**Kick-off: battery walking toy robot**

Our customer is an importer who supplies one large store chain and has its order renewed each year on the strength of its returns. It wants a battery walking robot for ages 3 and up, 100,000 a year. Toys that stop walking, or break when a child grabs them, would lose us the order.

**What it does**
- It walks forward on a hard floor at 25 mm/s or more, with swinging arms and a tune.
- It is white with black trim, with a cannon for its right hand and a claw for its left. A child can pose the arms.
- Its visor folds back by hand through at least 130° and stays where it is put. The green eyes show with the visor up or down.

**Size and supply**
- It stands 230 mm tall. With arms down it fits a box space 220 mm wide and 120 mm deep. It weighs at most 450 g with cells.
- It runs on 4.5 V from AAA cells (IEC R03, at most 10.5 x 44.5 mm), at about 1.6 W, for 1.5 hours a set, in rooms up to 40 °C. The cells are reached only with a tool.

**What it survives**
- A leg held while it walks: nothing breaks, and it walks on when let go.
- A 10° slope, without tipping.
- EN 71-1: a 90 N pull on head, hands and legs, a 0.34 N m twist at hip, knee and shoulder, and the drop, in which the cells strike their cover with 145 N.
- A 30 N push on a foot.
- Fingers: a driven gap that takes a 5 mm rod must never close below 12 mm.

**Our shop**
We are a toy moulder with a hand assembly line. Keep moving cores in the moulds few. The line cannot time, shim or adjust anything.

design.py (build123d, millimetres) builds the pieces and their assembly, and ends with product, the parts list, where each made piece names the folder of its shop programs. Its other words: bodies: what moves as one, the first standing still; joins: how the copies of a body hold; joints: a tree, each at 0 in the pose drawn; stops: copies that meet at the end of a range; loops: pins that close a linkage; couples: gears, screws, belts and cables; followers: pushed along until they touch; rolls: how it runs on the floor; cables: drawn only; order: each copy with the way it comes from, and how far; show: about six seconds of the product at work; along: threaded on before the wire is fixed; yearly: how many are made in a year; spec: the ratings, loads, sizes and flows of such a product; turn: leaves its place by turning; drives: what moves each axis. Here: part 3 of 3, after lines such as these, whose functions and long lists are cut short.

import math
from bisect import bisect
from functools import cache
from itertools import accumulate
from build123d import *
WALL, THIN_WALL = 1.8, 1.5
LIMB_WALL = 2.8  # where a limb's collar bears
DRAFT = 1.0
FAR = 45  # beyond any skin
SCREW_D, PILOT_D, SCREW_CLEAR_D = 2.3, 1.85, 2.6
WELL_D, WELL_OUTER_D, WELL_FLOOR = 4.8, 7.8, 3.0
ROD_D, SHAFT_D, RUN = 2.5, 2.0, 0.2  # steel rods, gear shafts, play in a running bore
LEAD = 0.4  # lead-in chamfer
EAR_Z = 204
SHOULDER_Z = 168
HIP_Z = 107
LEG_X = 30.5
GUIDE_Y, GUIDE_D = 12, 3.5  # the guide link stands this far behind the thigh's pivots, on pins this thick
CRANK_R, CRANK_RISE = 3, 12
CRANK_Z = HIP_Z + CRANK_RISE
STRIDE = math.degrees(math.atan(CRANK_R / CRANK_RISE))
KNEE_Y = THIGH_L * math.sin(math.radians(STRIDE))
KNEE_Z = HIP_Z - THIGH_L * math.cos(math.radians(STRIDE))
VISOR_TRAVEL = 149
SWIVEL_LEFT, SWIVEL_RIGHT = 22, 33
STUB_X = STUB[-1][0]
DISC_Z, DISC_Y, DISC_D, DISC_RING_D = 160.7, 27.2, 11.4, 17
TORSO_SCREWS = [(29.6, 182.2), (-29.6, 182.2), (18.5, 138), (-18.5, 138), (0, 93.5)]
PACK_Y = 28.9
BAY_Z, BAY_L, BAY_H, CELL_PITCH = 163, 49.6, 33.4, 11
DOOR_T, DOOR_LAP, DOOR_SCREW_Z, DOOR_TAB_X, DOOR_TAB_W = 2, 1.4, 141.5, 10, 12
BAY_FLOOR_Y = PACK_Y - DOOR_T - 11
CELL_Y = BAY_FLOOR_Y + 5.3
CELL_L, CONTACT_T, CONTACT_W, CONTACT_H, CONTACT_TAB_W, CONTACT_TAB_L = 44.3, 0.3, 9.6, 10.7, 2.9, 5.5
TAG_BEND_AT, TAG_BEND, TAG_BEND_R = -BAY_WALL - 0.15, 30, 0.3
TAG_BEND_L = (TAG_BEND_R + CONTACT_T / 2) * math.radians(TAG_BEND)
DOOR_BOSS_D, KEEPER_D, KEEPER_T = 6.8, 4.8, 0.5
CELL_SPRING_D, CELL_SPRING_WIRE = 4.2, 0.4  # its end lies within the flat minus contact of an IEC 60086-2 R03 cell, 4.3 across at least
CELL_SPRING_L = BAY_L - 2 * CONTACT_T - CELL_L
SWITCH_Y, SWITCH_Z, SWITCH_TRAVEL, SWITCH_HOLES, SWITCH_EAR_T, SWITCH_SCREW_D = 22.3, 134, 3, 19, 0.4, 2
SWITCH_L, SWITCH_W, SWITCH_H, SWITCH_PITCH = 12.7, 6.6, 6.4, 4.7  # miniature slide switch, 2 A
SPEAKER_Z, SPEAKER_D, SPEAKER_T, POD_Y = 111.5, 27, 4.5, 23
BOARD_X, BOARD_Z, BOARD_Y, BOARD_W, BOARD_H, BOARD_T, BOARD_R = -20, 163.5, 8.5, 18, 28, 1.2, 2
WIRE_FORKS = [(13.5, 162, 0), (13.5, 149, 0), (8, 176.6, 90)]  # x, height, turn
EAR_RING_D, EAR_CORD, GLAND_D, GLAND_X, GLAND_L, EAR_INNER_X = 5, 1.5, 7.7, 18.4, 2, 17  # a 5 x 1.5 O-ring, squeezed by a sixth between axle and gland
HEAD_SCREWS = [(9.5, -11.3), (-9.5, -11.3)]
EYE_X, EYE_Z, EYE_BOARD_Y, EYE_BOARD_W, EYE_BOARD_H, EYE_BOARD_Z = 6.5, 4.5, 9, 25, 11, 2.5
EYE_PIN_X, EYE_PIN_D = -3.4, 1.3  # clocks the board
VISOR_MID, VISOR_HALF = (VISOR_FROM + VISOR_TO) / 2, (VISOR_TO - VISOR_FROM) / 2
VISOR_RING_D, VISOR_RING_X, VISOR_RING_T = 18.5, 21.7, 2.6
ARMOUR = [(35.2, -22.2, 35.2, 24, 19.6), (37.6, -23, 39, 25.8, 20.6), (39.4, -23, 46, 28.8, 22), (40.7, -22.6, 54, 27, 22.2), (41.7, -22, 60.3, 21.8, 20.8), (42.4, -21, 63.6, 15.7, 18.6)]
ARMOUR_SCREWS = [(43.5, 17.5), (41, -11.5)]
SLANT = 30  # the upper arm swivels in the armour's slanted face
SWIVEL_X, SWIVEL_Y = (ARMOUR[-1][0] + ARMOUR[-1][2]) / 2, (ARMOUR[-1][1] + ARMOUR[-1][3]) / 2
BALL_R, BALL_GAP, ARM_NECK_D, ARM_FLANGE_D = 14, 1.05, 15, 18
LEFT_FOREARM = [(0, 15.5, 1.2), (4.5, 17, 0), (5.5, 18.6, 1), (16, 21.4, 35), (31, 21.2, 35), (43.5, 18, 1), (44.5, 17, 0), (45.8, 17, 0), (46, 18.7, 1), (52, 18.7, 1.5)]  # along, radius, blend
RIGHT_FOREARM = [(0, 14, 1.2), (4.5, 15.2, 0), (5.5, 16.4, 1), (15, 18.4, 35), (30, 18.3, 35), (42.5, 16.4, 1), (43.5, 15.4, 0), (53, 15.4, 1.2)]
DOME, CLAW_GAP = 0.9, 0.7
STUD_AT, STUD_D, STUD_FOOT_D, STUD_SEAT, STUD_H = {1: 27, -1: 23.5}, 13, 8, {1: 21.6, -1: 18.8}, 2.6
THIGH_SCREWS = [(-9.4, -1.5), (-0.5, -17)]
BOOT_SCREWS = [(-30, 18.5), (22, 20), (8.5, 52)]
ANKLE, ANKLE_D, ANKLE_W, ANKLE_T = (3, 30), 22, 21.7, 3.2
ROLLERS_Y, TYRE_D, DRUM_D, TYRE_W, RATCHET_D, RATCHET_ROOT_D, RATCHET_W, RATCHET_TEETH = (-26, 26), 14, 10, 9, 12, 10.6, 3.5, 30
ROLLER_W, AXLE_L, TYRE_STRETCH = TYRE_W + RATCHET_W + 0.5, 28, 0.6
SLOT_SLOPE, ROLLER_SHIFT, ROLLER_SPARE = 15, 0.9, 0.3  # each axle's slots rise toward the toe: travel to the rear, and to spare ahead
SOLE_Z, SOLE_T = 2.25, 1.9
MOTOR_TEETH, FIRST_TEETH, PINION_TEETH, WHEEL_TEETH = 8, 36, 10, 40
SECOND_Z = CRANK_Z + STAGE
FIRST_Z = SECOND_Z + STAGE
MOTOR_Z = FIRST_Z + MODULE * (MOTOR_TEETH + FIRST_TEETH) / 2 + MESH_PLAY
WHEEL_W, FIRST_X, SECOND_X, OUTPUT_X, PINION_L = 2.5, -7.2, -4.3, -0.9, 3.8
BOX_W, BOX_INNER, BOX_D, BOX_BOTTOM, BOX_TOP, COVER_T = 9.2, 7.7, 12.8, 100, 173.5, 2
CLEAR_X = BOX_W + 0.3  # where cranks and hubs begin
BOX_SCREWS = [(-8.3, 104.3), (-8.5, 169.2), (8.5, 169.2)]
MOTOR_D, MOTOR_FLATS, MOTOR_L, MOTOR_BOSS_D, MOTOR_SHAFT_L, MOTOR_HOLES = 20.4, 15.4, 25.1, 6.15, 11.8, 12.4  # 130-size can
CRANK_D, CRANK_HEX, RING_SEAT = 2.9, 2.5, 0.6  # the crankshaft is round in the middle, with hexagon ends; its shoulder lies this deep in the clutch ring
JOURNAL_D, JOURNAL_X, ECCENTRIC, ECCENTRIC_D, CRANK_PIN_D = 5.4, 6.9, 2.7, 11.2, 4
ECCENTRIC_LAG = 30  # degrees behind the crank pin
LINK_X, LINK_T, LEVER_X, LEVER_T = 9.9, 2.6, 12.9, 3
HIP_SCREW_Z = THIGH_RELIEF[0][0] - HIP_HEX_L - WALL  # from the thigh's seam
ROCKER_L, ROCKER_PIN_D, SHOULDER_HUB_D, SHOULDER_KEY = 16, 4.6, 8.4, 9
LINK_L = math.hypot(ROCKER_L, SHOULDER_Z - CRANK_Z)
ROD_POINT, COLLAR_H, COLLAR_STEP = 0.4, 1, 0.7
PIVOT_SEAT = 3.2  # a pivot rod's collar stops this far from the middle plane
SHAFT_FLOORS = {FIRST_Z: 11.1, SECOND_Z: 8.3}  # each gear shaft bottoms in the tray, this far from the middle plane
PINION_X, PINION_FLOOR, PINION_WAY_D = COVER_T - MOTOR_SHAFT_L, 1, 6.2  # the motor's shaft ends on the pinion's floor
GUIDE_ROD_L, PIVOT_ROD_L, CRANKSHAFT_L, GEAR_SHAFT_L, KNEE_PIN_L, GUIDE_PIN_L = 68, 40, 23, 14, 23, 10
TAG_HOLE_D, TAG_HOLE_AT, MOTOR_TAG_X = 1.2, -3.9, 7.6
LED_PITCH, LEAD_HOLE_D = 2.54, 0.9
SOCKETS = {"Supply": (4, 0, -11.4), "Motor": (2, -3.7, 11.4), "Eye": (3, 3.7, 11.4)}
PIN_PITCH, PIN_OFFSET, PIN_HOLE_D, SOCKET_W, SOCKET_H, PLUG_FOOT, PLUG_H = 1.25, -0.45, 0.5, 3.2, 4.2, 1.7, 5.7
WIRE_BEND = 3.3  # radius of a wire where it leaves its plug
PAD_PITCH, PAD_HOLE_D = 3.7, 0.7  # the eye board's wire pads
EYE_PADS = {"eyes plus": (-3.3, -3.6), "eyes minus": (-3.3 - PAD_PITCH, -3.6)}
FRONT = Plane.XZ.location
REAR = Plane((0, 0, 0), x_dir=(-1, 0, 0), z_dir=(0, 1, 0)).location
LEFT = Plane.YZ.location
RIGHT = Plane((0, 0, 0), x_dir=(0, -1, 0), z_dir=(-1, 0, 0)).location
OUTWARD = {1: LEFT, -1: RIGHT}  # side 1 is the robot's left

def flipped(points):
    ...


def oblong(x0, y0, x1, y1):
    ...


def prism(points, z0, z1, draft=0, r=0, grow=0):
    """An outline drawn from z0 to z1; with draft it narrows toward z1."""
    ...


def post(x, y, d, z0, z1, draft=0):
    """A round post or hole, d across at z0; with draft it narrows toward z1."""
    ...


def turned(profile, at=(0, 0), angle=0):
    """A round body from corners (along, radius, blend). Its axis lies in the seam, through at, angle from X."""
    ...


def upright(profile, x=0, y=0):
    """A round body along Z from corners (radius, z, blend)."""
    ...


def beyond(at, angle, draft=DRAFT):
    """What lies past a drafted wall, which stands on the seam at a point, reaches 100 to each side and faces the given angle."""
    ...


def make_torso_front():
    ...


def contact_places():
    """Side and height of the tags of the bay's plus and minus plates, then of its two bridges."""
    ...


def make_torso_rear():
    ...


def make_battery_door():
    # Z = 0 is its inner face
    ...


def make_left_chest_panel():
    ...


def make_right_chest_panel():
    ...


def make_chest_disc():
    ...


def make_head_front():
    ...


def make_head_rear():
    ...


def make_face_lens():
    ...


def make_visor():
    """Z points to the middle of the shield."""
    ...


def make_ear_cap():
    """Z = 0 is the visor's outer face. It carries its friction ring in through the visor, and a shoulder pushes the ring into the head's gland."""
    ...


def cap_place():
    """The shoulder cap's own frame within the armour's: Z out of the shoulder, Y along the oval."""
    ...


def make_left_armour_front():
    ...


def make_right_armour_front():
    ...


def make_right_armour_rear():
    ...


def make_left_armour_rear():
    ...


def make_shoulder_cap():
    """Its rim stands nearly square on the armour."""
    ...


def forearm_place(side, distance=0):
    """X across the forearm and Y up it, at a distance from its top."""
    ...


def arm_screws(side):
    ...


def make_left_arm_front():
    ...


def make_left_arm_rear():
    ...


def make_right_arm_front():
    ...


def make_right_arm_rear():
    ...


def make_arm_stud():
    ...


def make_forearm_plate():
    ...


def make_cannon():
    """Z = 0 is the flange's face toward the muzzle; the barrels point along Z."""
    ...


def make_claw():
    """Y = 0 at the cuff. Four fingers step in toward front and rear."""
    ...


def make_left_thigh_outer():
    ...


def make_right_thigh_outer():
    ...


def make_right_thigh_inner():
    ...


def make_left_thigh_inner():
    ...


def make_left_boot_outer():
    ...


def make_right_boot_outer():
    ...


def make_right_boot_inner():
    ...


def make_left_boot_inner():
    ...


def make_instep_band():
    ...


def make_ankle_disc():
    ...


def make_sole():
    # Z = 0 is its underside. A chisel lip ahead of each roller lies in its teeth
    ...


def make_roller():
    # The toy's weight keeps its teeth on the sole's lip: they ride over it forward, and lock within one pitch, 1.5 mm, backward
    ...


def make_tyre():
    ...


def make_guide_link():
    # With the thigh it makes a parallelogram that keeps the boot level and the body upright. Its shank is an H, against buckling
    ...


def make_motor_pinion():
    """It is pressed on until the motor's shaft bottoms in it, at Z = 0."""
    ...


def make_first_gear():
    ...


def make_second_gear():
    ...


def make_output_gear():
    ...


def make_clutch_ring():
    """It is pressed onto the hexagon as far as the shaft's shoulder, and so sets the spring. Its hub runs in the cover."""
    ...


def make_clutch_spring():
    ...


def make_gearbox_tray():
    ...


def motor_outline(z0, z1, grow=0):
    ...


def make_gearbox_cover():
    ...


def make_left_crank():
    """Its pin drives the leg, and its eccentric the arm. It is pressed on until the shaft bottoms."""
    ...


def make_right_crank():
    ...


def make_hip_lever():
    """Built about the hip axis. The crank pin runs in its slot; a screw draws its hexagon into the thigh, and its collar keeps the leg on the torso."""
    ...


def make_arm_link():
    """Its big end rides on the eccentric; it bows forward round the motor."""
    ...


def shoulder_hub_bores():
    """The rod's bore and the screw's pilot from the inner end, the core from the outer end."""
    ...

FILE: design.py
def make_shoulder_hub():
    """Built about the shoulder axis. A collar holds it in the torso, a square neck and flange in the armour."""
    inside, armour_x, key = STUB_X - LIMB_WALL - 0.35, ARMOUR[0][0], SHOULDER_KEY / 2
    flange_x = armour_x + LIMB_WALL + 0.15
    rocker = Rot(90, 0, 0) * prism(oblong(-ROCKER_L - 3, LEVER_X, 0, LEVER_X + LEVER_T), 0, 3, DRAFT)
    with BuildPart() as hub:
        add(upright([(0, CLEAR_X), (3.3, CLEAR_X), (3.3, 18), (SHOULDER_HUB_D / 2, 21), (SHOULDER_HUB_D / 2, inside - 1.6), (6, inside - 1.6), (6, inside), (SHOULDER_HUB_D / 2, inside), (SHOULDER_HUB_D / 2, armour_x), (0, armour_x)]))
        add([rocker, rocker.mirror(Plane.XZ)])
        add(post(-ROCKER_L, 0, ROCKER_PIN_D, LEVER_X + 1, LINK_X - 0.1))
        for way in (1, -1):
            add(Rot(90, 0, 0) * prism(oblong(-key, armour_x - 0.1, key, flange_x + 1), 0, way * key, 0.5))
            add(Rot(90, 0, 0) * prism(oblong(-key - 1.5, flange_x, key + 1.5, flange_x + 1.6), 0, way * (key + 1), 0.5))
        inner, outer = shoulder_hub_bores()
        add([*inner, outer], mode=Mode.SUBTRACT)
    return hub.part


def rod(d, length, collar=None):
    """A pin with pointed ends, about its middle; collar is where its collar starts."""
    with BuildPart() as wire:
        Cylinder(d / 2, length)
        chamfer(wire.edges().filter_by(GeomType.CIRCLE), ROD_POINT)
        if collar is not None:
            add(post(0, 0, d + 2 * COLLAR_STEP, collar, collar + COLLAR_H))
    return wire.part


def make_guide_rod():
    return rod(GUIDE_D, GUIDE_ROD_L, -COLLAR_H / 2)


def make_pivot_rod():
    return rod(ROD_D, PIVOT_ROD_L, -PIVOT_SEAT)


def crankshaft_shoulders():
    return LEAD - JOURNAL_X, OUTPUT_X + WHEEL_W + RING_SEAT


def crankshaft_profile():
    """The wire with its pointed ends, before the hexagons are formed."""
    r, end, point = CRANK_D / 2, CRANKSHAFT_L / 2, 0.5
    return [(0, -end), (r - point, -end), (r, point - end), (r, end - point), (r - point, end), (0, end)]


def make_crankshaft():
    with BuildPart() as shaft:
        with BuildSketch():
            RegularPolygon(CRANK_HEX / 2, 6, major_radius=False)
        extrude(amount=CRANKSHAFT_L / 2, both=True)
        add(upright(crankshaft_profile()), mode=Mode.INTERSECT)
        add(post(0, 0, CRANK_D, *crankshaft_shoulders()))
    return shaft.part


def make_knee_pin():
    return rod(ROD_D, KNEE_PIN_L)

def make_guide_pin():
    return rod(GUIDE_D, GUIDE_PIN_L)


def make_gear_shaft():
    return rod(SHAFT_D, GEAR_SHAFT_L)


def make_axle():
    return rod(SHAFT_D, AXLE_L)


# ---- Electrics and bought parts
def contact_outline(cells):
    """A plate for one cell or two, with a tag that passes through the bay's floor."""
    w, tag = CONTACT_W / 2, CONTACT_TAB_W / 2
    far = w + (cells - 1) * CELL_PITCH
    return [(-w, 0, 0.4), (-tag, 0, 0.2), (-tag, -CONTACT_TAB_L, 1), (tag, -CONTACT_TAB_L, 1), (tag, 0, 0.2), (far, 0, 0.4), (far, CONTACT_H, 1.5), (-w, CONTACT_H, 1.5)]


def contact_blank(cells):
    """The flat plate; the one for a single cell has a solder hole."""
    with BuildPart() as plate:
        add(prism(contact_outline(cells), 0, CONTACT_T))
        if cells == 1:
            add(post(0, TAG_HOLE_AT, TAG_HOLE_D, -1, 1), mode=Mode.SUBTRACT)
    return plate.part


def tag_place():
    """Where the end of the flat tag goes when it is bent."""
    hinge_line = Pos(0, TAG_BEND_AT, CONTACT_T + TAG_BEND_R)
    return hinge_line * Rot(-TAG_BEND, 0, 0) * hinge_line.inverse() * Pos(0, TAG_BEND_L, 0)


def set_contact(cells):
    """The plate with its tag bent over behind the floor."""
    blank = contact_blank(cells)
    with BuildPart() as plate:
        add(blank - beyond((0, TAG_BEND_AT), -90, 0))
        revolve(plate.faces().sort_by(Axis.Y)[0], Axis((0, TAG_BEND_AT, CONTACT_T + TAG_BEND_R), (-1, 0, 0)), TAG_BEND)
        add(tag_place() * (blank - beyond((0, TAG_BEND_AT - TAG_BEND_L), 90, 0)))
    return plate.part


def make_end_contact():
    return set_contact(1)


def make_bridge_contact():
    return set_contact(2)


def make_cell_spring():
    with BuildPart() as spring:
        with BuildSketch():
            Circle(CELL_SPRING_D / 2)
            Circle(CELL_SPRING_D / 2 - CELL_SPRING_WIRE, mode=Mode.SUBTRACT)
        extrude(amount=CELL_SPRING_L)
    return spring.part


def make_cell():
    with BuildPart() as cell:
        add(upright([(0, 0), (4.75, 0), (5.15, 0.5), (5.15, 42.6), (4.75, 43.1), (1.85, 43.1), (1.85, CELL_L), (0, CELL_L)]))
    return cell.part


def pins(ways, x=0, y=0):
    """A socket's pins, from its middle."""
    return [(x + (k - (ways - 1) / 2) * PIN_PITCH, y + PIN_OFFSET) for k in range(ways)]


def socket_outline(ways):
    half = (ways - 1) * PIN_PITCH / 2 + 1.5
    return oblong(-half, -SOCKET_W / 2, half, SOCKET_W / 2)


def plug_outline(ways):
    """Two ribs on one side let it in one way round only."""
    x, y = socket_outline(ways)[2]
    x, y = x - 0.45, y - 0.4
    return [(-x, -y), (x, -y), (x, y), (x - 0.5, y), (x - 0.5, y - 0.5), (0.5 - x, y - 0.5), (0.5 - x, y), (-x, y)]


def make_socket(ways):
    with BuildPart() as socket:
        add(prism(socket_outline(ways), 0, SOCKET_H))
        add(prism(plug_outline(ways), PLUG_FOOT, FAR), mode=Mode.SUBTRACT)
        add([post(x, y, 0.32, 0.1, -BOARD_T - 1) for x, y in pins(ways)])
    return socket.part


def make_plug(ways):
    with BuildPart() as plug:
        add(prism(plug_outline(ways), PLUG_FOOT, PLUG_H, grow=0.01))
        add([post(x, y, 0.9, PLUG_H - 1.5, FAR) for x, y in pins(ways)], mode=Mode.SUBTRACT)
    return plug.part


def make_sound_board():
    with BuildPart() as board:
        with BuildSketch():
            RectangleRounded(BOARD_W, BOARD_H, BOARD_R)
            Circle(SCREW_CLEAR_D / 2, mode=Mode.SUBTRACT)
            with Locations(*(pin for socket in SOCKETS.values() for pin in pins(*socket))):
                Circle(PIN_HOLE_D / 2, mode=Mode.SUBTRACT)
        extrude(amount=BOARD_T)
    return board.part


def led_leads():
    return [(s * EYE_X + t * LED_PITCH / 2, EYE_Z - EYE_BOARD_Z) for s in (-1, 1) for t in (-1, 1)]


def make_eye_board():
    with BuildPart() as board:
        with BuildSketch():
            RectangleRounded(EYE_BOARD_W, EYE_BOARD_H, BOARD_R / 2)
            Circle(SCREW_CLEAR_D / 2, mode=Mode.SUBTRACT)
            with Locations((EYE_PIN_X, 0)):
                Circle((EYE_PIN_D + RUN) / 2, mode=Mode.SUBTRACT)
            with Locations(*led_leads()):
                Circle(LEAD_HOLE_D / 2, mode=Mode.SUBTRACT)
            with Locations(*EYE_PADS.values()):
                Circle(PAD_HOLE_D / 2, mode=Mode.SUBTRACT)
        extrude(amount=BOARD_T)
    return board.part


def make_led():
    with BuildPart() as led:
        add(upright([(0, 0), (1.9, 0), (1.9, 1), (1.5, 1), (1.5, 5.16, 1.45), (0, 5.16)]))
        add([post(s * LED_PITCH / 2, 0, 0.5, 0.1, -BOARD_T - 1) for s in (1, -1)])
    return led.part


def make_slide_switch():
    """Z = 0 is the face of its ears; the knob points along Z."""
    with BuildPart() as body:
        add(prism(oblong(-SWITCH_L / 2, -SWITCH_W / 2, SWITCH_L / 2, SWITCH_W / 2), 0, -SWITCH_H))
        add(prism(oblong(-SWITCH_HOLES / 2 - 2.2, -SWITCH_W / 2, SWITCH_HOLES / 2 + 2.2, SWITCH_W / 2), 0, -SWITCH_EAR_T, r=1))
        add([post(s * SWITCH_HOLES / 2, 0, SWITCH_SCREW_D + 0.2, 1, -1) for s in (1, -1)], mode=Mode.SUBTRACT)
        add(prism(oblong(-1.5 - SWITCH_TRAVEL / 2, -1.6, 1.5 + SWITCH_TRAVEL / 2, 1.6), 1, -2), mode=Mode.SUBTRACT)
        add([prism(oblong(x - 0.25, -0.9, x + 0.25, 0.9), 0.1 - SWITCH_H, -SWITCH_H - 2.2) for x in (-SWITCH_PITCH, 0, SWITCH_PITCH)])
    return body.part


def make_slide_switch_knob():
    with BuildPart() as knob:
        add(prism(oblong(-1.5, -1.5, 1.5, 1.5), -1.95, 8))
    return knob.part


def make_speaker():
    """Z = 0 is its front."""
    r = SPEAKER_D / 2
    with BuildPart() as speaker:
        add(upright([(0, -0.8), (r - 1.6, -0.8), (r - 1.5, 0), (r, 0), (r, -1.8), (7.5, -2.6), (7, -SPEAKER_T), (0, -SPEAKER_T)]))
    return speaker.part


def make_motor():
    """Z = 0 is the front face."""
    with BuildPart() as can:
        add(motor_outline(0, -MOTOR_L))
        add(post(0, 0, MOTOR_BOSS_D, 1.6, -MOTOR_L - 2.1))
        add([prism(oblong(s * MOTOR_TAG_X - 0.2, -0.8, s * MOTOR_TAG_X + 0.2, 0.8), -MOTOR_L + 1, -MOTOR_L - 2.1) for s in (1, -1)])
        add([post(0, 0, SHAFT_D + 0.04, 2, -MOTOR_L), post(0, 0, 12, -4, -20), *(post(s * MOTOR_HOLES / 2, 0, 2, 1, -3) for s in (1, -1))], mode=Mode.SUBTRACT)
    return can.part


def make_motor_rotor():
    with BuildPart() as rotor:
        add(post(0, 0, SHAFT_D, MOTOR_SHAFT_L, -MOTOR_L + 0.1))
        add(post(0, 0, 11.4, -4.1, -19.9))
    return rotor.part


def make_motor_capacitor():
    with BuildPart() as capacitor:
        add(upright([(0, 0.1), (2.2, 0.1, 0.7), (2.2, 1.9, 0.7), (0, 1.9)]))
        add(Pos(0, 0, 0.25) * turned(oblong(-MOTOR_TAG_X - 0.3, 0, MOTOR_TAG_X + 0.3, 0.25)))
    return capacitor.part


def make_screw(length, d=SCREW_D):
    with BuildPart() as screw:
        add(upright([(0, -length), (0.11 * d, -length), (d / 2, 0.8 * d - length), (d / 2, 0), (0.96 * d, 0), (0.96 * d, 0.48 * d), (0.63 * d, 0.83 * d), (0, 0.83 * d)]))
        add([Rot(0, 0, a) * prism(oblong(-0.52 * d, -0.25, 0.52 * d, 0.25), d, 0.35 * d) for a in (0, 90)], mode=Mode.SUBTRACT)
    return screw.part


def make_motor_screw():
    with BuildPart() as screw:
        add(upright([(0, -4), (0.75, -4), (1, -3.76), (1, 0), (2, 0), (2, 0.72), (1.2, 1.6), (0, 1.6)]))
        add([Rot(0, 0, a) * prism(oblong(-1, -0.2, 1, 0.2), 2, 0.7) for a in (0, 90)], mode=Mode.SUBTRACT)
    return screw.part


def make_washer():
    with BuildPart() as washer:
        add(post(0, 0, 6, 0, 0.5) - post(0, 0, 2.7, -1, 1))
    return washer.part


def make_screw_keeper():
    with BuildPart() as keeper:
        add(post(0, 0, KEEPER_D, 0, -KEEPER_T) - post(0, 0, SCREW_D - 0.02, -1, 1))
    return keeper.part


def make_o_ring(bore, cord):
    with BuildPart() as ring:
        Torus((bore + cord) / 2, cord / 2)
    return ring.part


# ---- Places
def eccentric(side):
    """The middle of an eccentric, to the rear and up from the crankshaft."""
    return side * ECCENTRIC * math.cos(math.radians(ECCENTRIC_LAG)), -side * ECCENTRIC * math.sin(math.radians(ECCENTRIC_LAG))


def shoulder_angle(side):
    y, z = eccentric(side)
    rise = SHOULDER_Z - CRANK_Z - z
    span = math.hypot(y, rise)
    return math.degrees(math.asin((ROCKER_L**2 + span**2 - LINK_L**2) / (2 * ROCKER_L * span)) + math.atan2(y, rise))


def at_shoulder(side):
    return Pos(0, 0, SHOULDER_Z) * Rot(shoulder_angle(side), 0, 0)


def rocker_pin(side, x=LINK_X + LINK_T / 2):
    return (at_shoulder(side) * Pos(side * x, -ROCKER_L, 0)).position


def at_link(side):
    pin, (y, z) = rocker_pin(side), eccentric(side)
    lean = math.atan2(y - pin.Y, pin.Z - CRANK_Z - z) - math.atan2(ROCKER_L, SHOULDER_Z - CRANK_Z)
    return Pos(side * (LINK_X + LINK_T / 2) - LINK_T / 2, y, CRANK_Z + z) * Rot(math.degrees(lean), 0, 0) * LEFT


def at_swivel(side):
    """X along the swivel's axis."""
    return at_shoulder(side) * Pos(side * SWIVEL_X, 0, SWIVEL_Y) * Rot(0, side * SLANT, 0)


def at_arm(side):
    return at_swivel(side) * Rot(-{1: SWIVEL_LEFT, -1: SWIVEL_RIGHT}[side], 0, 0) * Rot(0, -side * SLANT, 0)


def at_hip(side, y=0):
    return Pos(side * LEG_X, y, HIP_Z) * Rot(-side * STRIDE, 0, 0)


def at_boot(side):
    return Pos(side * LEG_X, -side * KNEE_Y, 0)


def at_contact(side, z):
    return Plane((side * (BAY_L / 2 - CONTACT_T), BAY_FLOOR_Y, z), x_dir=(0, 0, -side), z_dir=(side, 0, 0)).location


def screws_at(frame, places):
    return [frame * Pos(x, y, WELL_FLOOR) for x, y in places]


if __name__ == "__main__":
    screw, short_screw, switch_screw, cell, cell_spring = make_screw(8), make_screw(6), make_screw(5, SWITCH_SCREW_D), make_cell(), make_cell_spring()
    cap, stud, ear_cap, band, ankle_disc = make_shoulder_cap(), make_arm_stud(), make_ear_cap(), make_instep_band(), make_ankle_disc()
    sole, roller, tyre, axle, guide_link = make_sole(), make_roller(), make_tyre(), make_axle(), make_guide_link()
    hip_lever, arm_link, hub, pivot_rod, gear_shaft = make_hip_lever(), make_arm_link(), make_shoulder_hub(), make_pivot_rod(), make_gear_shaft()
    end_contact, bridge, led, knee_pin, guide_pin = make_end_contact(), make_bridge_contact(), make_led(), make_knee_pin(), make_guide_pin()
    motor_screw, washer, ear_ring, arm_ring = make_motor_screw(), make_washer(), make_o_ring(EAR_RING_D, EAR_CORD), make_o_ring(ARM_FLANGE_D, 1.5)

    sides = (1, -1)
    head = Pos(0, 0, EAR_Z)
    visor = head * Rot(-VISOR_MID, 0, 0)
    eyes = head * FRONT * Pos(0, EYE_BOARD_Z, EYE_BOARD_Y)
    crank = Pos(0, 0, CRANK_Z)
    motor = Pos(COVER_T, 0, MOTOR_Z) * RIGHT
    board = Pos(BOARD_X, BOARD_Y, BOARD_Z) * FRONT
    sockets = {name: board * Pos(x, y, BOARD_T) for name, (_, x, y) in SOCKETS.items()}
    switch = Pos(0, SWITCH_Y, SWITCH_Z) * REAR
    arms = {1: at_arm(1) * FRONT, -1: at_arm(-1) * REAR}
    wheels = [at_boot(s) * Pos(0, y, TYRE_D / 2) * LEFT for s in sides for y in ROLLERS_Y]
    # Each cell's minus end stands on a spring; side is where its plus end lies
    cells = [Pos(-s * (BAY_L / 2 - CONTACT_T), CELL_Y, BAY_Z + k * CELL_PITCH) * OUTWARD[s] for k, s in ((1, 1), (0, -1), (-1, 1))]
    contacts = [at_contact(*place) for place in contact_places()]

    assembly = Compound(children=[
        FRONT * make_torso_front(),  # Torso front-1
        REAR * make_torso_rear(),  # Torso rear-1
        FRONT * make_left_chest_panel(),  # Left chest panel-1
        FRONT * make_right_chest_panel(),  # Right chest panel-1
        FRONT * Pos(0, DISC_Z, DISC_Y) * make_chest_disc(),  # Chest disc-1
        REAR * Pos(0, 0, PACK_Y - DOOR_T) * make_battery_door(),  # Battery door-1
        *[place * screw for place in screws_at(REAR, TORSO_SCREWS)],  # Torso screw
        REAR * Pos(0, DOOR_SCREW_Z, PACK_Y - DOOR_T) * screw,  # Door screw-1
        REAR * Pos(0, DOOR_SCREW_Z, PACK_Y - 2 * DOOR_T - 0.1) * make_screw_keeper(),  # Screw keeper-1
        *[place * end_contact for place in contacts[:2]],  # End contact
        *[place * bridge for place in contacts[2:]],  # Bridge contact
        *[place * cell_spring for place in cells],  # Cell spring
        *[place * Pos(0, 0, CELL_SPRING_L) * cell for place in cells],  # Cell
        board * make_sound_board(),  # Sound board-1
        board * Pos(0, 0, BOARD_T) * short_screw,  # Board screw-1
        sockets["Supply"] * make_socket(SOCKETS["Supply"][0]),  # Supply socket-1
        sockets["Supply"] * make_plug(SOCKETS["Supply"][0]),  # Supply plug-1
        sockets["Motor"] * make_socket(SOCKETS["Motor"][0]),  # Motor socket-1
        sockets["Motor"] * make_plug(SOCKETS["Motor"][0]),  # Motor plug-1
        sockets["Eye"] * make_socket(SOCKETS["Eye"][0]),  # Eye socket-1
        sockets["Eye"] * make_plug(SOCKETS["Eye"][0]),  # Eye plug-1
        switch * make_slide_switch(),  # Slide switch-1
        switch * Pos(-SWITCH_TRAVEL / 2, 0, 0) * make_slide_switch_knob(),  # Slide switch knob-1
        *[switch * Pos(s * SWITCH_HOLES / 2, 0, -SWITCH_EAR_T) * Rot(180, 0, 0) * switch_screw for s in sides],  # Switch screw
        REAR * Pos(0, SPEAKER_Z, POD_Y - WALL) * make_speaker(),  # Speaker-1

        head * FRONT * make_head_front(),  # Head front-1
        head * REAR * make_head_rear(),  # Head rear-1
        head * FRONT * make_face_lens(),  # Face lens-1
        *[place * screw for place in screws_at(head * REAR, HEAD_SCREWS)],  # Head screw
        eyes * make_eye_board(),  # Eye board-1
        eyes * Pos(0, 0, BOARD_T) * short_screw,  # Board screw-2
        *[eyes * Pos(s * EYE_X, EYE_Z - EYE_BOARD_Z, BOARD_T) * led for s in sides],  # Eye lamp
        visor * FRONT * make_visor(),  # Visor-1
        *[visor * OUTWARD[s] * Pos(0, 0, VISOR_RING_X + VISOR_RING_T) * ear_cap for s in sides],  # Ear cap
        *[head * OUTWARD[s] * Pos(0, 0, GLAND_X + GLAND_L - EAR_CORD / 2) * ear_ring for s in sides],  # Ear friction ring

        RIGHT * make_gearbox_tray(),  # Gearbox tray-1
        LEFT * make_gearbox_cover(),  # Gearbox cover-1
        *[LEFT * Pos(y, z, COVER_T) * screw for y, z in BOX_SCREWS],  # Gearbox screw
        motor * make_motor(),  # Motor-1
        motor * make_motor_rotor(),  # Motor rotor-1
        Pos(COVER_T + MOTOR_L + 2.1, 0, MOTOR_Z) * LEFT * make_motor_capacitor(),  # Motor capacitor-1
        *[motor * Pos(s * MOTOR_HOLES / 2, 0, COVER_T) * motor_screw for s in sides],  # Motor screw
        LEFT * Pos(0, MOTOR_Z, PINION_X) * make_motor_pinion(),  # Motor pinion-1
        LEFT * Pos(0, FIRST_Z) * make_first_gear(),  # First gear-1
        LEFT * Pos(0, SECOND_Z) * make_second_gear(),  # Second gear-1
        *[LEFT * Pos(0, z, GEAR_SHAFT_L / 2 - floor) * gear_shaft for z, floor in SHAFT_FLOORS.items()],  # Gear shaft
        crank * LEFT * make_output_gear(),  # Output gear-1
        crank * LEFT * make_clutch_ring(),  # Clutch ring-1
        crank * LEFT * Pos(0, 0, -JOURNAL_X) * make_clutch_spring(),  # Clutch spring-1
        crank * LEFT * Rot(0, 0, 90) * make_crankshaft(),  # Crankshaft-1
        crank * LEFT * make_left_crank(),  # Left crank-1
        crank * Rot(180, 0, 0) * RIGHT * make_right_crank(),  # Right crank-1
        *[LEFT * Pos(0, z) * pivot_rod for z in (HIP_Z, SHOULDER_Z)],  # Pivot rod
        LEFT * Pos(GUIDE_Y, HIP_Z) * make_guide_rod(),  # Guide rod-1
        *[at_hip(s) * Pos(-s * LEG_X, 0, 0) * OUTWARD[s] * hip_lever for s in sides],  # Hip lever
        *[at_link(s) * arm_link for s in sides],  # Arm link
        *[at_shoulder(s) * OUTWARD[s] * Rot(0, 0, 90 - 90 * s) * hub for s in sides],  # Shoulder hub
        *[Pos(rocker_pin(s, LINK_X - 0.1)) * OUTWARD[-s] * washer for s in sides],  # Link washer
        *[Pos(rocker_pin(s, LINK_X - 0.6)) * OUTWARD[-s] * short_screw for s in sides],  # Link screw

        at_shoulder(1) * FRONT * make_left_armour_front(),  # Left armour front-1
        at_shoulder(1) * REAR * make_left_armour_rear(),  # Left armour rear-1
        at_shoulder(-1) * FRONT * make_right_armour_front(),  # Right armour front-1
        at_shoulder(-1) * REAR * make_right_armour_rear(),  # Right armour rear-1
        *[at_shoulder(s) * frame * cap_place() * cap for s, frame in ((1, FRONT), (-1, REAR))],  # Shoulder cap
        *[place * screw for place in screws_at(at_shoulder(1) * REAR, flipped(ARMOUR_SCREWS)) + screws_at(at_shoulder(-1) * REAR, ARMOUR_SCREWS)],  # Armour screw
        at_arm(1) * FRONT * make_left_arm_front(),  # Left arm front-1
        at_arm(1) * REAR * make_left_arm_rear(),  # Left arm rear-1
        at_arm(-1) * FRONT * make_right_arm_front(),  # Right arm front-1
        at_arm(-1) * REAR * make_right_arm_rear(),  # Right arm rear-1
        *[place * screw for place in screws_at(at_arm(1) * REAR, flipped(arm_screws(1))) + screws_at(at_arm(-1) * REAR, arm_screws(-1))],  # Arm screw
        *[at_swivel(s) * OUTWARD[s] * Pos(0, 0, BALL_GAP / 2) * arm_ring for s in sides],  # Arm friction ring
        *[arms[s] * forearm_place(s, STUD_AT[s]) * Rot(0, a, 0) * Pos(0, 0, STUD_SEAT[s]) * stud for s in sides for a in (90, -90)],  # Arm stud
        arms[1] * forearm_place(1, LEFT_FOREARM[-1][0] + CLAW_GAP) * make_claw(),  # Claw-1
        arms[-1] * forearm_place(-1, RIGHT_FOREARM[-1][0] - WALL - 0.05) * Rot(90, 0, 0) * make_cannon(),  # Cannon-1
        arms[-1] * forearm_place(-1) * Rot(0, 180, 0) * make_forearm_plate(),  # Forearm plate-1

        at_hip(1) * LEFT * make_left_thigh_outer(),  # Left thigh outer-1
        at_hip(1) * RIGHT * make_left_thigh_inner(),  # Left thigh inner-1
        at_hip(-1) * RIGHT * make_right_thigh_outer(),  # Right thigh outer-1
        at_hip(-1) * LEFT * make_right_thigh_inner(),  # Right thigh inner-1
        *[place * screw for place in screws_at(at_hip(1) * LEFT, THIGH_SCREWS) + screws_at(at_hip(-1) * RIGHT, flipped(THIGH_SCREWS))],  # Thigh screw
        *[at_hip(s) * OUTWARD[s] * Pos(0, 0, -HIP_SCREW_Z) * screw for s in sides],  # Hip screw
        *[at_boot(s) * LEFT * Pos(0, KNEE_Z) * knee_pin for s in sides],  # Knee pin
        *[at_hip(s, GUIDE_Y) * LEFT * guide_link for s in sides],  # Guide link
        *[at_boot(s) * LEFT * Pos(GUIDE_Y, KNEE_Z) * guide_pin for s in sides],  # Guide pin
        at_boot(1) * LEFT * make_left_boot_outer(),  # Left boot outer-1
        at_boot(1) * RIGHT * make_left_boot_inner(),  # Left boot inner-1
        at_boot(-1) * RIGHT * make_right_boot_outer(),  # Right boot outer-1
        at_boot(-1) * LEFT * make_right_boot_inner(),  # Right boot inner-1
        *[place * screw for place in screws_at(at_boot(1) * RIGHT, flipped(BOOT_SCREWS)) + screws_at(at_boot(-1) * LEFT, BOOT_SCREWS)],  # Boot screw
        *[at_boot(s) * band for s in sides],  # Instep band
        *[at_boot(s) * Pos(0, *ANKLE) * OUTWARD[t] * Pos(0, 0, ANKLE_W) * ankle_disc for s in sides for t in sides],  # Ankle disc
        *[at_boot(s) * Pos(0, 0, SOLE_Z) * sole for s in sides],  # Sole
        *[place * axle for place in wheels],  # Axle
        *[place * roller for place in wheels],  # Roller
        *[place * Pos(0, 0, -ROLLER_W / 2 + 0.3) * tyre for place in wheels],  # Tyre
    ])

WHITE, BLACK, NATURAL = "#f1eff0 plastic", "#0c0c0d plastic", "#e9e6da plastic"


def made(material, finish, *names):
    return {name: {"folder": name.lower().replace(" ", "_"), "material": material, "finish": finish} for name in names}


def bought(what, *names, **more):
    return {name: {"bought": what, **more} for name in names}


def copies(name, *numbers):
    return [f"{name}-{n}" for n in numbers]


HALVES = [f"{side} {part}" for side in ("Left", "Right") for part in ("armour front", "armour rear", "arm front", "arm rear", "thigh outer", "thigh inner", "boot outer", "boot inner")]
pieces = {
    **made("ABS", WHITE, "Torso front", "Torso rear", "Battery door", "Head front", "Head rear", "Ear cap", "Arm stud", "Sole", *HALVES),
    **made("ABS", BLACK, "Left chest panel", "Right chest panel", "Chest disc", "Shoulder cap", "Forearm plate", "Cannon", "Claw", "Instep band", "Ankle disc", "Gearbox tray", "Gearbox cover"),
    # Both are clear PC with a smoke tint: they look black, and pass a third of the eyes' light each
    **made("PC", "#101614 translucent plastic", "Face lens"),
    **made("PC", "#0c0c0d translucent plastic", "Visor"),
    **made("acetal (POM)", NATURAL, "Motor pinion", "First gear", "Second gear", "Output gear", "Clutch ring", "Left crank", "Right crank", "Hip lever", "Guide link", "Arm link", "Shoulder hub", "Roller"),
    **made("rubber NR", "black rubber", "Tyre"),
    **made("cold-heading steel C10C", "steel", "Crankshaft", "Gear shaft", "Knee pin", "Guide pin", "Axle"),
    **made("bolt steel 23MnB4", "steel", "Guide rod", "Pivot rod"),  # hardened and tempered: they take the push on a boot
    **made("spring steel", "steel", "Clutch spring", "Cell spring"),
    **{name: {**piece, "set": True} for name, piece in made("steel DC01", "nickel", "End contact", "Bridge contact").items()},
    **made("FR4", "green", "Sound board", "Eye board"),
    **bought("TAPPING 2.3x8", "Torso screw", "Door screw", "Head screw", "Gearbox screw", "Armour screw", "Arm screw", "Hip screw", "Thigh screw", "Boot screw"),
    **bought("TAPPING 2.3x6", "Board screw", "Link screw"),
    **bought("TAPPING 2x5", "Switch screw"),
    **bought("ISO7045 M2x4", "Motor screw"),  # ordered with a nylon locking patch, which the standard's name leaves out
    **bought("nylon retaining washer for a 2.3 mm screw", "Screw keeper", finish=NATURAL, grams=0.01),
    **bought("ISO7089 M2.5", "Link washer"),
    **bought("CELL AAA", "Cell", grams=11.5),
    **bought("ORING 5x1.5", "Ear friction ring"),
    **bought("ORING 18x1.5", "Arm friction ring"),
    **bought("green LED lamp 3 mm, 2.1 V 20 mA", "Eye lamp", finish="#7fe040 plastic", grams=0.1),
    **{f"{name} socket": {"bought": f"socket PicoBlade 53047, {ways} ways, 1 A", "finish": NATURAL, "grams": 0.06} for name, (ways, *_) in SOCKETS.items()},
    **{f"{name} plug": {"bought": f"plug PicoBlade 51021, {ways} ways, 1 A", "finish": NATURAL, "grams": 0.04} for name, (ways, *_) in SOCKETS.items()},
    **bought("miniature slide switch with ears, 1P2T, 2 A", "Slide switch", finish="black plastic", grams=1.1),
    **bought("miniature slide switch with ears, 1P2T, 2 A", "Slide switch knob", finish="black plastic", grams=0.07),
    **bought("ceramic disc capacitor 100 nF", "Motor capacitor", finish="#d9772b plastic", grams=0.1),
    **bought("speaker 27 mm, 8 ohm 0.25 W", "Speaker", finish="blackened steel", grams=5),
    **bought("DC motor, 130 size, 4.5 V 1 W", "Motor", finish="zinc steel", grams=17, threads=[{"male": False, "d": 2, "pitch": 0.4, "from": [s * MOTOR_HOLES / 2, 0, 0], "to": [s * MOTOR_HOLES / 2, 0, -3]} for s in (1, -1)]),
    **bought("DC motor, 130 size, 4.5 V 1 W", "Motor rotor", finish="steel", grams=7),  # ordered with its shaft knurled for the pinion; drawn smooth
}

X, Y, Z = (1, 0, 0), (0, 1, 0), (0, 0, 1)
AHEAD = (0, -1, 0)


def way(place, direction):
    """A direction of a placed piece, in the robot's frame."""
    return [round(v, 4) for v in (place * Pos(direction)).position - place.position]


def put(names, direction, travel=60):
    return {"put": [names] if isinstance(names, str) else names, "from": list(direction), "travel": travel}


def group(name, first, *steps):
    return {"group": name, "steps": [{"put": [first] if isinstance(first, str) else first}, *steps]}


def hinge(name, on, at, axis=X, **more):
    return {"name": name, "type": "hinge", "on": on, "moves": name, "at": list(at), "axis": list(axis), **more}


def pull_on(hand, side, rows):
    wrist = (at_arm(side) * (FRONT if side > 0 else REAR) * forearm_place(side, rows[-1][0] + 2)).position
    return {"on": hand, "newtons": 90, "at": list(wrist), "way": list((wrist - at_swivel(side).position).normalized())}


def wire(colour, *points):
    """Hook-up wire, 30 AWG."""
    spots = [Vector(p) for p in points]
    curve = Edge.make_spline(spots)
    return {"d": 0.8, "finish": f"{colour} plastic", "through": [["torso", list(p), list(curve.tangent_at(p))] for p in spots]}


bodies = {
    "torso": ["Torso rear-1"],
    "visor": ["Visor-1", *copies("Ear cap", 1, 2)],
    "power switch": ["Slide switch knob-1"],
    "motor": ["Motor rotor-1", "Motor pinion-1"],
    "first gear": ["First gear-1"],
    "second gear": ["Second gear-1"],
    "crank": ["Crankshaft-1", "Output gear-1", "Clutch ring-1", "Clutch spring-1", "Left crank-1", "Right crank-1"],
}
# Gears, clutch, pins and friction rings have silicone grease
joints = [
    hinge("crank", "torso", (0, 0, CRANK_Z)),
    hinge("second gear", "torso", (0, 0, SECOND_Z)),
    hinge("first gear", "torso", (0, 0, FIRST_Z)),
    hinge("motor", "torso", (0, 0, MOTOR_Z)),
    hinge("visor", "torso", (0, 0, EAR_Z), (-1, 0, 0), range=[0, VISOR_TRAVEL], holds_by=["Ear friction ring-1", "Ear cap-1"]),
    {**hinge("power switch", "torso", (0, PACK_Y, SWITCH_Z), (-1, 0, 0), range=[0, SWITCH_TRAVEL], holds_by=["Slide switch-1", "Slide switch knob-1"]), "type": "slide"},
]
stops = [{"joint": "visor", "at": 0, "between": ["Visor-1", "Head front-1"]}, {"joint": "visor", "at": VISOR_TRAVEL, "between": ["Visor-1", "Torso rear-1"]}]
# Trim, lens and ear caps are fixed with solvent cement, the speaker with hot melt. The contacts' tags are bent over
joins = [
    *([trim, "Torso front-1", "glue"] for trim in ("Left chest panel-1", "Right chest panel-1", "Chest disc-1")),
    ["Speaker-1", "Torso rear-1", "glue"],
    *([plate, "Torso rear-1", "stake"] for plate in copies("End contact", 1, 2) + copies("Bridge contact", 1, 2)),
    ["Cell spring-1", "Bridge contact-2", "solder"], ["Cell spring-2", "Bridge contact-1", "solder"], ["Cell spring-3", "End contact-2", "solder"],
    ["Face lens-1", "Head front-1", "glue"],
    *([part, "Eye board-1", "solder"] for part in copies("Eye lamp", 1, 2)),
    *([f"{name} socket-1", "Sound board-1", "solder"] for name in SOCKETS), *([f"{name} plug-1", f"{name} socket-1", "press"] for name in SOCKETS),
    *([cap, "Visor-1", "glue"] for cap in copies("Ear cap", 1, 2)),
    ["Motor capacitor-1", "Motor-1", "solder"], ["Motor pinion-1", "Motor rotor-1", "press"],
    *([part, "Crankshaft-1", "press"] for part in ("Clutch ring-1", "Left crank-1", "Right crank-1")),
    *([steel, "Gearbox tray-1", "press"] for steel in ("Pivot rod-1", "Pivot rod-2", "Guide rod-1", "Gear shaft-1", "Gear shaft-2")),
    ["Forearm plate-1", "Right arm front-1", "glue"],
]
followers, loops, wheel_list, rockers, levers, legs, limbs = [], [], [], [], [], [], []

for n, (s, side) in enumerate(((1, "left"), (-1, "right")), 1):
    name, pair, out, inward = side.capitalize(), (2 * n - 1, 2 * n), (s, 0, 0), (-s, 0, 0)
    hand, extra = ("Claw-1", []) if s > 0 else ("Cannon-1", ["Forearm plate-1"])
    studs, boot_screws = copies("Arm stud", *pair), copies("Boot screw", 3 * n - 2, 3 * n - 1, 3 * n)
    bodies |= {
        f"{side} arm link": [f"Arm link-{n}"],
        f"{side} shoulder": [f"Shoulder hub-{n}", f"Link washer-{n}", f"Link screw-{n}", f"{name} armour front-1", f"{name} armour rear-1", f"Shoulder cap-{n}", *copies("Armour screw", *pair)],
        f"{side} arm": [f"{name} arm front-1", f"{name} arm rear-1", hand, *extra, *studs, *copies("Arm screw", *pair), f"Arm friction ring-{n}"],
        f"{side} hip": [f"Hip lever-{n}", f"{name} thigh outer-1", f"{name} thigh inner-1", f"Knee pin-{n}", f"Hip screw-{n}", *copies("Thigh screw", *pair)],
        f"{side} guide": [f"Guide link-{n}"],
        f"{side} knee": [f"{name} boot outer-1", f"{name} boot inner-1", f"Guide pin-{n}", f"Instep band-{n}", f"Sole-{n}", *copies("Ankle disc", *pair), *boot_screws],
    }
    link_x, (eccentric_y, eccentric_z) = s * (LINK_X + LINK_T / 2), eccentric(s)
    joints += [
        hinge(f"{side} arm link", "crank", (link_x, eccentric_y, CRANK_Z + eccentric_z)),
        hinge(f"{side} shoulder", "torso", (s * STUB_X, 0, SHOULDER_Z)),
        hinge(f"{side} arm", f"{side} shoulder", at_swivel(s).position, way(at_swivel(s), (-1, 0, 0)), holds_by=[f"Arm friction ring-{n}", f"{name} armour front-1"]),
        hinge(f"{side} hip", "torso", (s * LEG_X, 0, HIP_Z)),
        hinge(f"{side} guide", "torso", (s * LEG_X, GUIDE_Y, HIP_Z)),
        hinge(f"{side} knee", f"{side} hip", (s * LEG_X, -s * KNEE_Y, KNEE_Z)),
    ]
    loops += [
        {"between": [f"{side} arm link", f"{side} shoulder"], "at": list(rocker_pin(s)), "axis": X},
        {"between": [f"{side} hip", "crank"], "type": "slot", "at": [s * (LEVER_X + LEVER_T / 2), s * CRANK_R, CRANK_Z], "axis": X, "along": way(at_hip(s), Z)},
        {"between": [f"{side} guide", f"{side} knee"], "at": [s * LEG_X, GUIDE_Y - s * KNEE_Y, KNEE_Z], "axis": X},
    ]
    joins += [
        [f"Hip lever-{n}", f"{name} thigh inner-1", "press"], [f"Knee pin-{n}", f"{name} thigh inner-1", "press"], [f"Guide pin-{n}", f"{name} boot outer-1", "press"],
        [f"Shoulder cap-{n}", f"{name} armour front-1", "glue"], [f"Instep band-{n}", f"{name} boot outer-1", "glue"],
        *([stud, f"{name} arm front-1", "glue"] for stud in studs),
        *([f"Ankle disc-{k}", f"{name} boot {half}-1", "glue"] for k, half in zip(pair, ("outer", "inner")[::s])),
    ]
    # The toy's weight sends each axle up its slots until the roller's teeth lie on the sole's lip
    for k, end, y in zip(pair, ("front", "rear"), ROLLERS_Y):
        centre = (s * LEG_X, y - s * KNEE_Y, TYRE_D / 2)
        bodies |= {f"{side} {end} axle": [f"Axle-{k}"], f"{side} {end} roller": [f"Roller-{k}", f"Tyre-{k}"]}
        joints += [{**hinge(f"{side} {end} axle", f"{side} knee", centre, way(Rot(-SLOT_SLOPE, 0, 0), Y), range=[0, ROLLER_SHIFT]), "type": "slide"}, hinge(f"{side} {end} roller", f"{side} {end} axle", centre)]
        followers.append({"joint": f"{side} {end} axle", "between": [f"Roller-{k}", f"Sole-{n}"], "toward": -1})
        joins.append([f"Tyre-{k}", f"Roller-{k}", "press"])
        wheel_list.append([f"{side} {end} roller", f"Tyre-{k}"])
        legs.append(group(f"roller {k}", f"Roller-{k}", put(f"Tyre-{k}", (-1, 0, 0), 15)))
    rockers += [
        group(f"{side} rocker", f"Shoulder hub-{n}", put(f"Arm link-{n}", inward, 10), put(f"Link washer-{n}", inward, 10), put(f"Link screw-{n}", inward, 12)),
    ]
    levers += [put(f"@{side} rocker", out), put(f"Hip lever-{n}", out)]
    legs += [
        group(f"{side} boot", f"{name} boot outer-1", put(f"Sole-{n}", inward), put(f"Guide pin-{n}", inward), put(f"Guide link-{n}", inward),
              *({"put": [f"@roller {k}"], "path": [[0, ROLLER_SHIFT, 0], [0, 0, -25]]} for k in pair), put(copies("Axle", *pair), inward), put(f"{name} boot inner-1", inward), put(boot_screws, inward, 40),
              put(f"Instep band-{n}", (0, -0.6, 0.8)), put(f"Ankle disc-{pair[0]}", X, 10), put(f"Ankle disc-{pair[1]}", (-1, 0, 0), 10)),
        put(f"{name} thigh inner-1", out), put(f"Hip screw-{n}", out, 30), put(f"Knee pin-{n}", out), put(f"@{side} boot", out), put(f"{name} thigh outer-1", out), put(copies("Thigh screw", *pair), out, 30),
    ]
    arm, shoulder = at_arm(s), at_shoulder(s)
    forearm = arm * (FRONT if s > 0 else REAR) * forearm_place(s)
    limbs += [
        group(f"{side} forearm", f"{name} arm rear-1", put(hand, way(arm, AHEAD)), put(f"{name} arm front-1", way(arm, AHEAD)), put(copies("Arm screw", *pair), way(arm, Y), 35),
              put(studs[0], way(forearm, X), 10), put(studs[1], way(forearm, (-1, 0, 0)), 10), *(put(plate, way(arm, AHEAD), 15) for plate in extra), put(f"Arm friction ring-{n}", way(at_swivel(s), inward), 10)),
        put(f"{name} armour rear-1", way(shoulder, Y)), put(f"@{side} forearm", way(shoulder, AHEAD), 90), put(f"{name} armour front-1", way(shoulder, AHEAD)),
        put(copies("Armour screw", *pair), way(shoulder, Y), 35), put(f"Shoulder cap-{n}", way(shoulder * (FRONT if s > 0 else REAR) * cap_place(), Z), 30),
    ]

# One rail: 4.5 V from three AAA cells, about 0.4 A when walking and 0.92 A at most at the start. It runs through the 2 A slide switch, which is the only stop, to the sound board's 0.75 A resettable fuse and reverse-cell guard.
# Supply plug: cells and speaker (0.19 A, by a transistor). Motor plug: motor (0.25 A, 0.7 A at the start, by a MOSFET). Eye plug: eye board (24 mA), lit whenever the toy is on.
PLUS_TAG, MINUS_TAG = (tuple((at_contact(*place) * tag_place() * Pos(0, TAG_HOLE_AT, CONTACT_T / 2)).position) for place in contact_places()[:2])
PIN_Y, MOTOR_END_X, FORK_Y = SWITCH_Y - SWITCH_H - 1.5, COVER_T + MOTOR_L + 2.1, BAY_FLOOR_Y - 3.5


def lead(socket, way, *turns):
    """A wire's first points: out of its way in a plug, and round a bend; positive turns go toward the top."""
    x, z = pins(*SOCKETS[socket])[way]
    x, y, z = BOARD_X + x, BOARD_Y - BOARD_T - PLUG_H, BOARD_Z + z
    return (x, y + 0.5, z), *((x, y - WIRE_BEND * math.sin(abs(a)), z + math.copysign(WIRE_BEND * (1 - math.cos(a)), a)) for a in map(math.radians, (0, *turns)))


def under_board(way):
    """A lead of the supply plug, back under the board's edge."""
    *start, (x, y, z) = lead("Supply", way, -45, -90, -135, -180)
    return *start, (x, y, z), (x, BOARD_Y - 2, z)


def fork(k, y=FORK_Y):
    return WIRE_FORKS[k][0], y, WIRE_FORKS[k][1]


# Each lead is soldered to its contact, switch, speaker, motor or eye board before that is fitted, and all but the first, from contact to switch, end in a plug
cables = [
    wire("red", PLUS_TAG, (19, 11.4, 172.5), (14.2, FORK_Y, 167), fork(0), fork(1), (12.4, 13, 143), (8.4, PIN_Y, 139.6), (2.6, PIN_Y, 138.4), (0, PIN_Y, SWITCH_Z + 0.9)),
    wire("red", *under_board(1), (-18.8, 11, 144.4), (-14, 13, 143), (-8.4, PIN_Y, 140), (-SWITCH_PITCH, PIN_Y, SWITCH_Z + 0.9)),
    wire("black", *under_board(0), (-22.8, 10.6, 147.4), MINUS_TAG),
    wire("yellow", *under_board(2), (-17.2, 11, 143.6), (-12.8, 13.4, 139), (-10.5, 15, 130), (-8.5, 16.5, 122), (-7, POD_Y - WALL - 2.4, 117.5)),
    wire("white", *under_board(3), (-15.6, 10.6, 143.8), (-11.4, 13.6, 139.6), (-9, 15.5, 131), (-6, 16.5, 124), (-4, POD_Y - WALL - 2.4, 120)),
    wire("orange", *lead("Motor", 0, 25), (-22.4, -2.4, 177), (-18, -1.6, 179.2), (-12, 4, 178), (-3, 11, 176.8), fork(2, FORK_Y + 0.5), (19, 10, 175), (26, 8.5, 170), (29, 8, 163), (MOTOR_END_X - 0.3, MOTOR_TAG_X, MOTOR_Z + 0.8)),
    wire("blue", *lead("Motor", 1, 25), (-21, -2.4, 176.4), (-17, -1.6, 178.2), (-11.5, 3, 177.6), (-2.6, 10, 176.6), fork(2, FORK_Y - 0.5), (15, 6, 176.4), (20, -4, 175.5), (26, -8.5, 170), (29, -8, 163), (MOTOR_END_X - 0.3, -MOTOR_TAG_X, MOTOR_Z + 0.8)),
    *(wire(colour, *lead("Eye", way), (x - 13.4, y - 2.4, 174.7), (x - 8.6, y - 4, 175.4), (x - 2.6, y - 2.4, 178), (x, y, 184), (x, y - 1, 194), (EYE_PADS[name][0], -4.5, 201), (EYE_PADS[name][0], -EYE_BOARD_Y, EAR_Z + EYE_BOARD_Z + EYE_PADS[name][1]))
      for colour, name, way, x, y in (("green", "eyes plus", 0, -3.3, -0.2), ("grey", "eyes minus", 2, -0.9, 1))),
]

product = {
    "name": "Battery walking toy robot",
    "yearly": 100000,
    "pieces": pieces,
    "bodies": bodies,
    "joins": joins,
    "joints": joints,
    "stops": stops,
    "loops": loops,
    "couples": [
        {"follows": "second gear", "drive": "crank", "ratio": -WHEEL_TEETH / PINION_TEETH, "between": ["Second gear-1", "Output gear-1"]},
        {"follows": "first gear", "drive": "second gear", "ratio": -WHEEL_TEETH / PINION_TEETH, "between": ["First gear-1", "Second gear-1"]},
        {"follows": "motor", "drive": "first gear", "ratio": -FIRST_TEETH / MOTOR_TEETH, "between": ["Motor pinion-1", "First gear-1"]},
    ],
    "followers": followers,
    # 0.8 mN m running, through 72:1 at 65%. With 6.1 N from its spring the greased clutch slips at 0.053 N m, and at 0.09 if dry; the motor stalls at 0.14 on new cells, and at 0.1 on spent ones
    "drives": [{"joint": "crank", "by": ["Motor-1", "Motor rotor-1"], "rated": 0.037, "peak": 0.053, "speed": 390}],
    "rolls": {"along": AHEAD, "wheels": wheel_list},
    "cables": cables,
    "order": [
        {"put": ["Torso rear-1"]},
        *(group(f"sprung plate {k}", plate, put(f"Cell spring-{k}", (s, 0, 0), 10)) for k, plate, s in ((1, "Bridge contact-2", 1), (2, "Bridge contact-1", -1), (3, "End contact-2", 1))),
        put("End contact-1", Y, 25), *(put(f"@sprung plate {k}", Y, 25) for k in (1, 2, 3)),
        put(["Slide switch-1", "Slide switch knob-1"], AHEAD), put(copies("Switch screw", 1, 2), AHEAD), put("Speaker-1", AHEAD),
        group("sound", "Sound board-1", put([f"{name} socket-1" for name in SOCKETS], AHEAD, 10)),
        put("@sound", AHEAD), put("Board screw-1", AHEAD), put("Supply plug-1", AHEAD),
        group("first crank", "Right crank-1", put("Crankshaft-1", X, 20)),
        group("wired motor", ["Motor-1", "Motor rotor-1"], put("Motor pinion-1", (-1, 0, 0), 15), put("Motor capacitor-1", X, 10)),
        group("cover", "Gearbox cover-1", put("@wired motor", X, 25), put(copies("Motor screw", 1, 2), (-1, 0, 0), 15)),
        *rockers,
        # The right crank stands in the tray, and holds the shaft upright for spring and gear; the ring then keeps them on
        group("drive", "Gearbox tray-1", put([*copies("Pivot rod", 1, 2), "Guide rod-1", *copies("Gear shaft", 1, 2)], X), put("@first crank", (-1, 0, 0), 40),
              *(put(part, X) for part in ("First gear-1", "Second gear-1", "Clutch spring-1", "Output gear-1", "Clutch ring-1", "@cover")),
              put(copies("Gearbox screw", 1, 2, 3), X), put("Left crank-1", X, 40), *levers),
        put("@drive", AHEAD), put("Motor plug-1", AHEAD),
        group("eyes", "Eye board-1", put(copies("Eye lamp", 1, 2), AHEAD, 10)),
        *(group(f"ear {n}", f"Ear cap-{n}", put(f"Ear friction ring-{n}", (-s, 0, 0), 10)) for n, s in ((1, 1), (2, -1))),
        group("face", "Head front-1", put("Face lens-1", Y, 30)),
        group("head", "Head rear-1", put("@eyes", AHEAD, 30), put("Board screw-2", AHEAD, 30), put("@face", AHEAD, 40), put(copies("Head screw", 1, 2), Y, 30),
              put("Visor-1", way(Rot(-VISOR_MID, 0, 0), AHEAD)), put("@ear 1", X, 25), put("@ear 2", (-1, 0, 0), 25)),
        put("@head", AHEAD), put("Eye plug-1", AHEAD),
        group("chest", "Torso front-1", put(["Left chest panel-1", "Right chest panel-1", "Chest disc-1"], AHEAD, 15)),
        put("@chest", AHEAD), put(copies("Torso screw", 1, 2, 3, 4, 5), Y, 40),
        *legs, *limbs,
        put(copies("Cell", 1, 2, 3), Y, 25), put("Screw keeper-1", Y, 10),
        # The keeper grips the screw's thread, and from then on comes away with the door
        {**put("Battery door-1", (0, 0.6, -0.8), 25), "turn": {"at": [0, PACK_Y - 0.8, BAY_Z + BAY_H / 2], "axis": X, "angle": 20}},
        put("Door screw-1", Y, 15),
    ],
    "show": [
        {"move": {"visor": VISOR_TRAVEL, "power switch": SWITCH_TRAVEL}, "seconds": 1},
        {"light": True, "seconds": 0.2},
        {"move": {"crank": 1440, "roll": 120}, "seconds": 3.7, "steady": True},
        {"move": {"visor": 0, "left arm": 60, "right arm": 45}, "seconds": 1.2},
    ],
    "spec": {"size": [None, None, 230], "grams": 330, "volts": 4.5, "watts": 1.6, "run_hours": 1.5,
             # The pull and the twist of the toy standard, EN 71-1; a pulled arm swivels into line
             "loads": [*({"on": part, "newtons": 90, "way": list(pull)} for part, pull in (("Head front-1", Z), ("Left thigh inner-1", X), ("Left boot outer-1", (0, 0, -1)))),
                       *(pull_on(hand, s, rows) for hand, s, rows in (("Claw-1", 1, LEFT_FOREARM), ("Cannon-1", -1, RIGHT_FOREARM))),
                       # A child's push on a foot, and the cells' blow on the door in the standard's drop
                       {"on": "Sole-1", "newtons": 30, "way": list(Y)}, {"on": "Battery door-1", "newtons": 145, "way": list(Y)},
                       *({"joint": joint, "newton_metres": 0.34} for joint in ("left hip", "left knee", "left shoulder"))]},
}
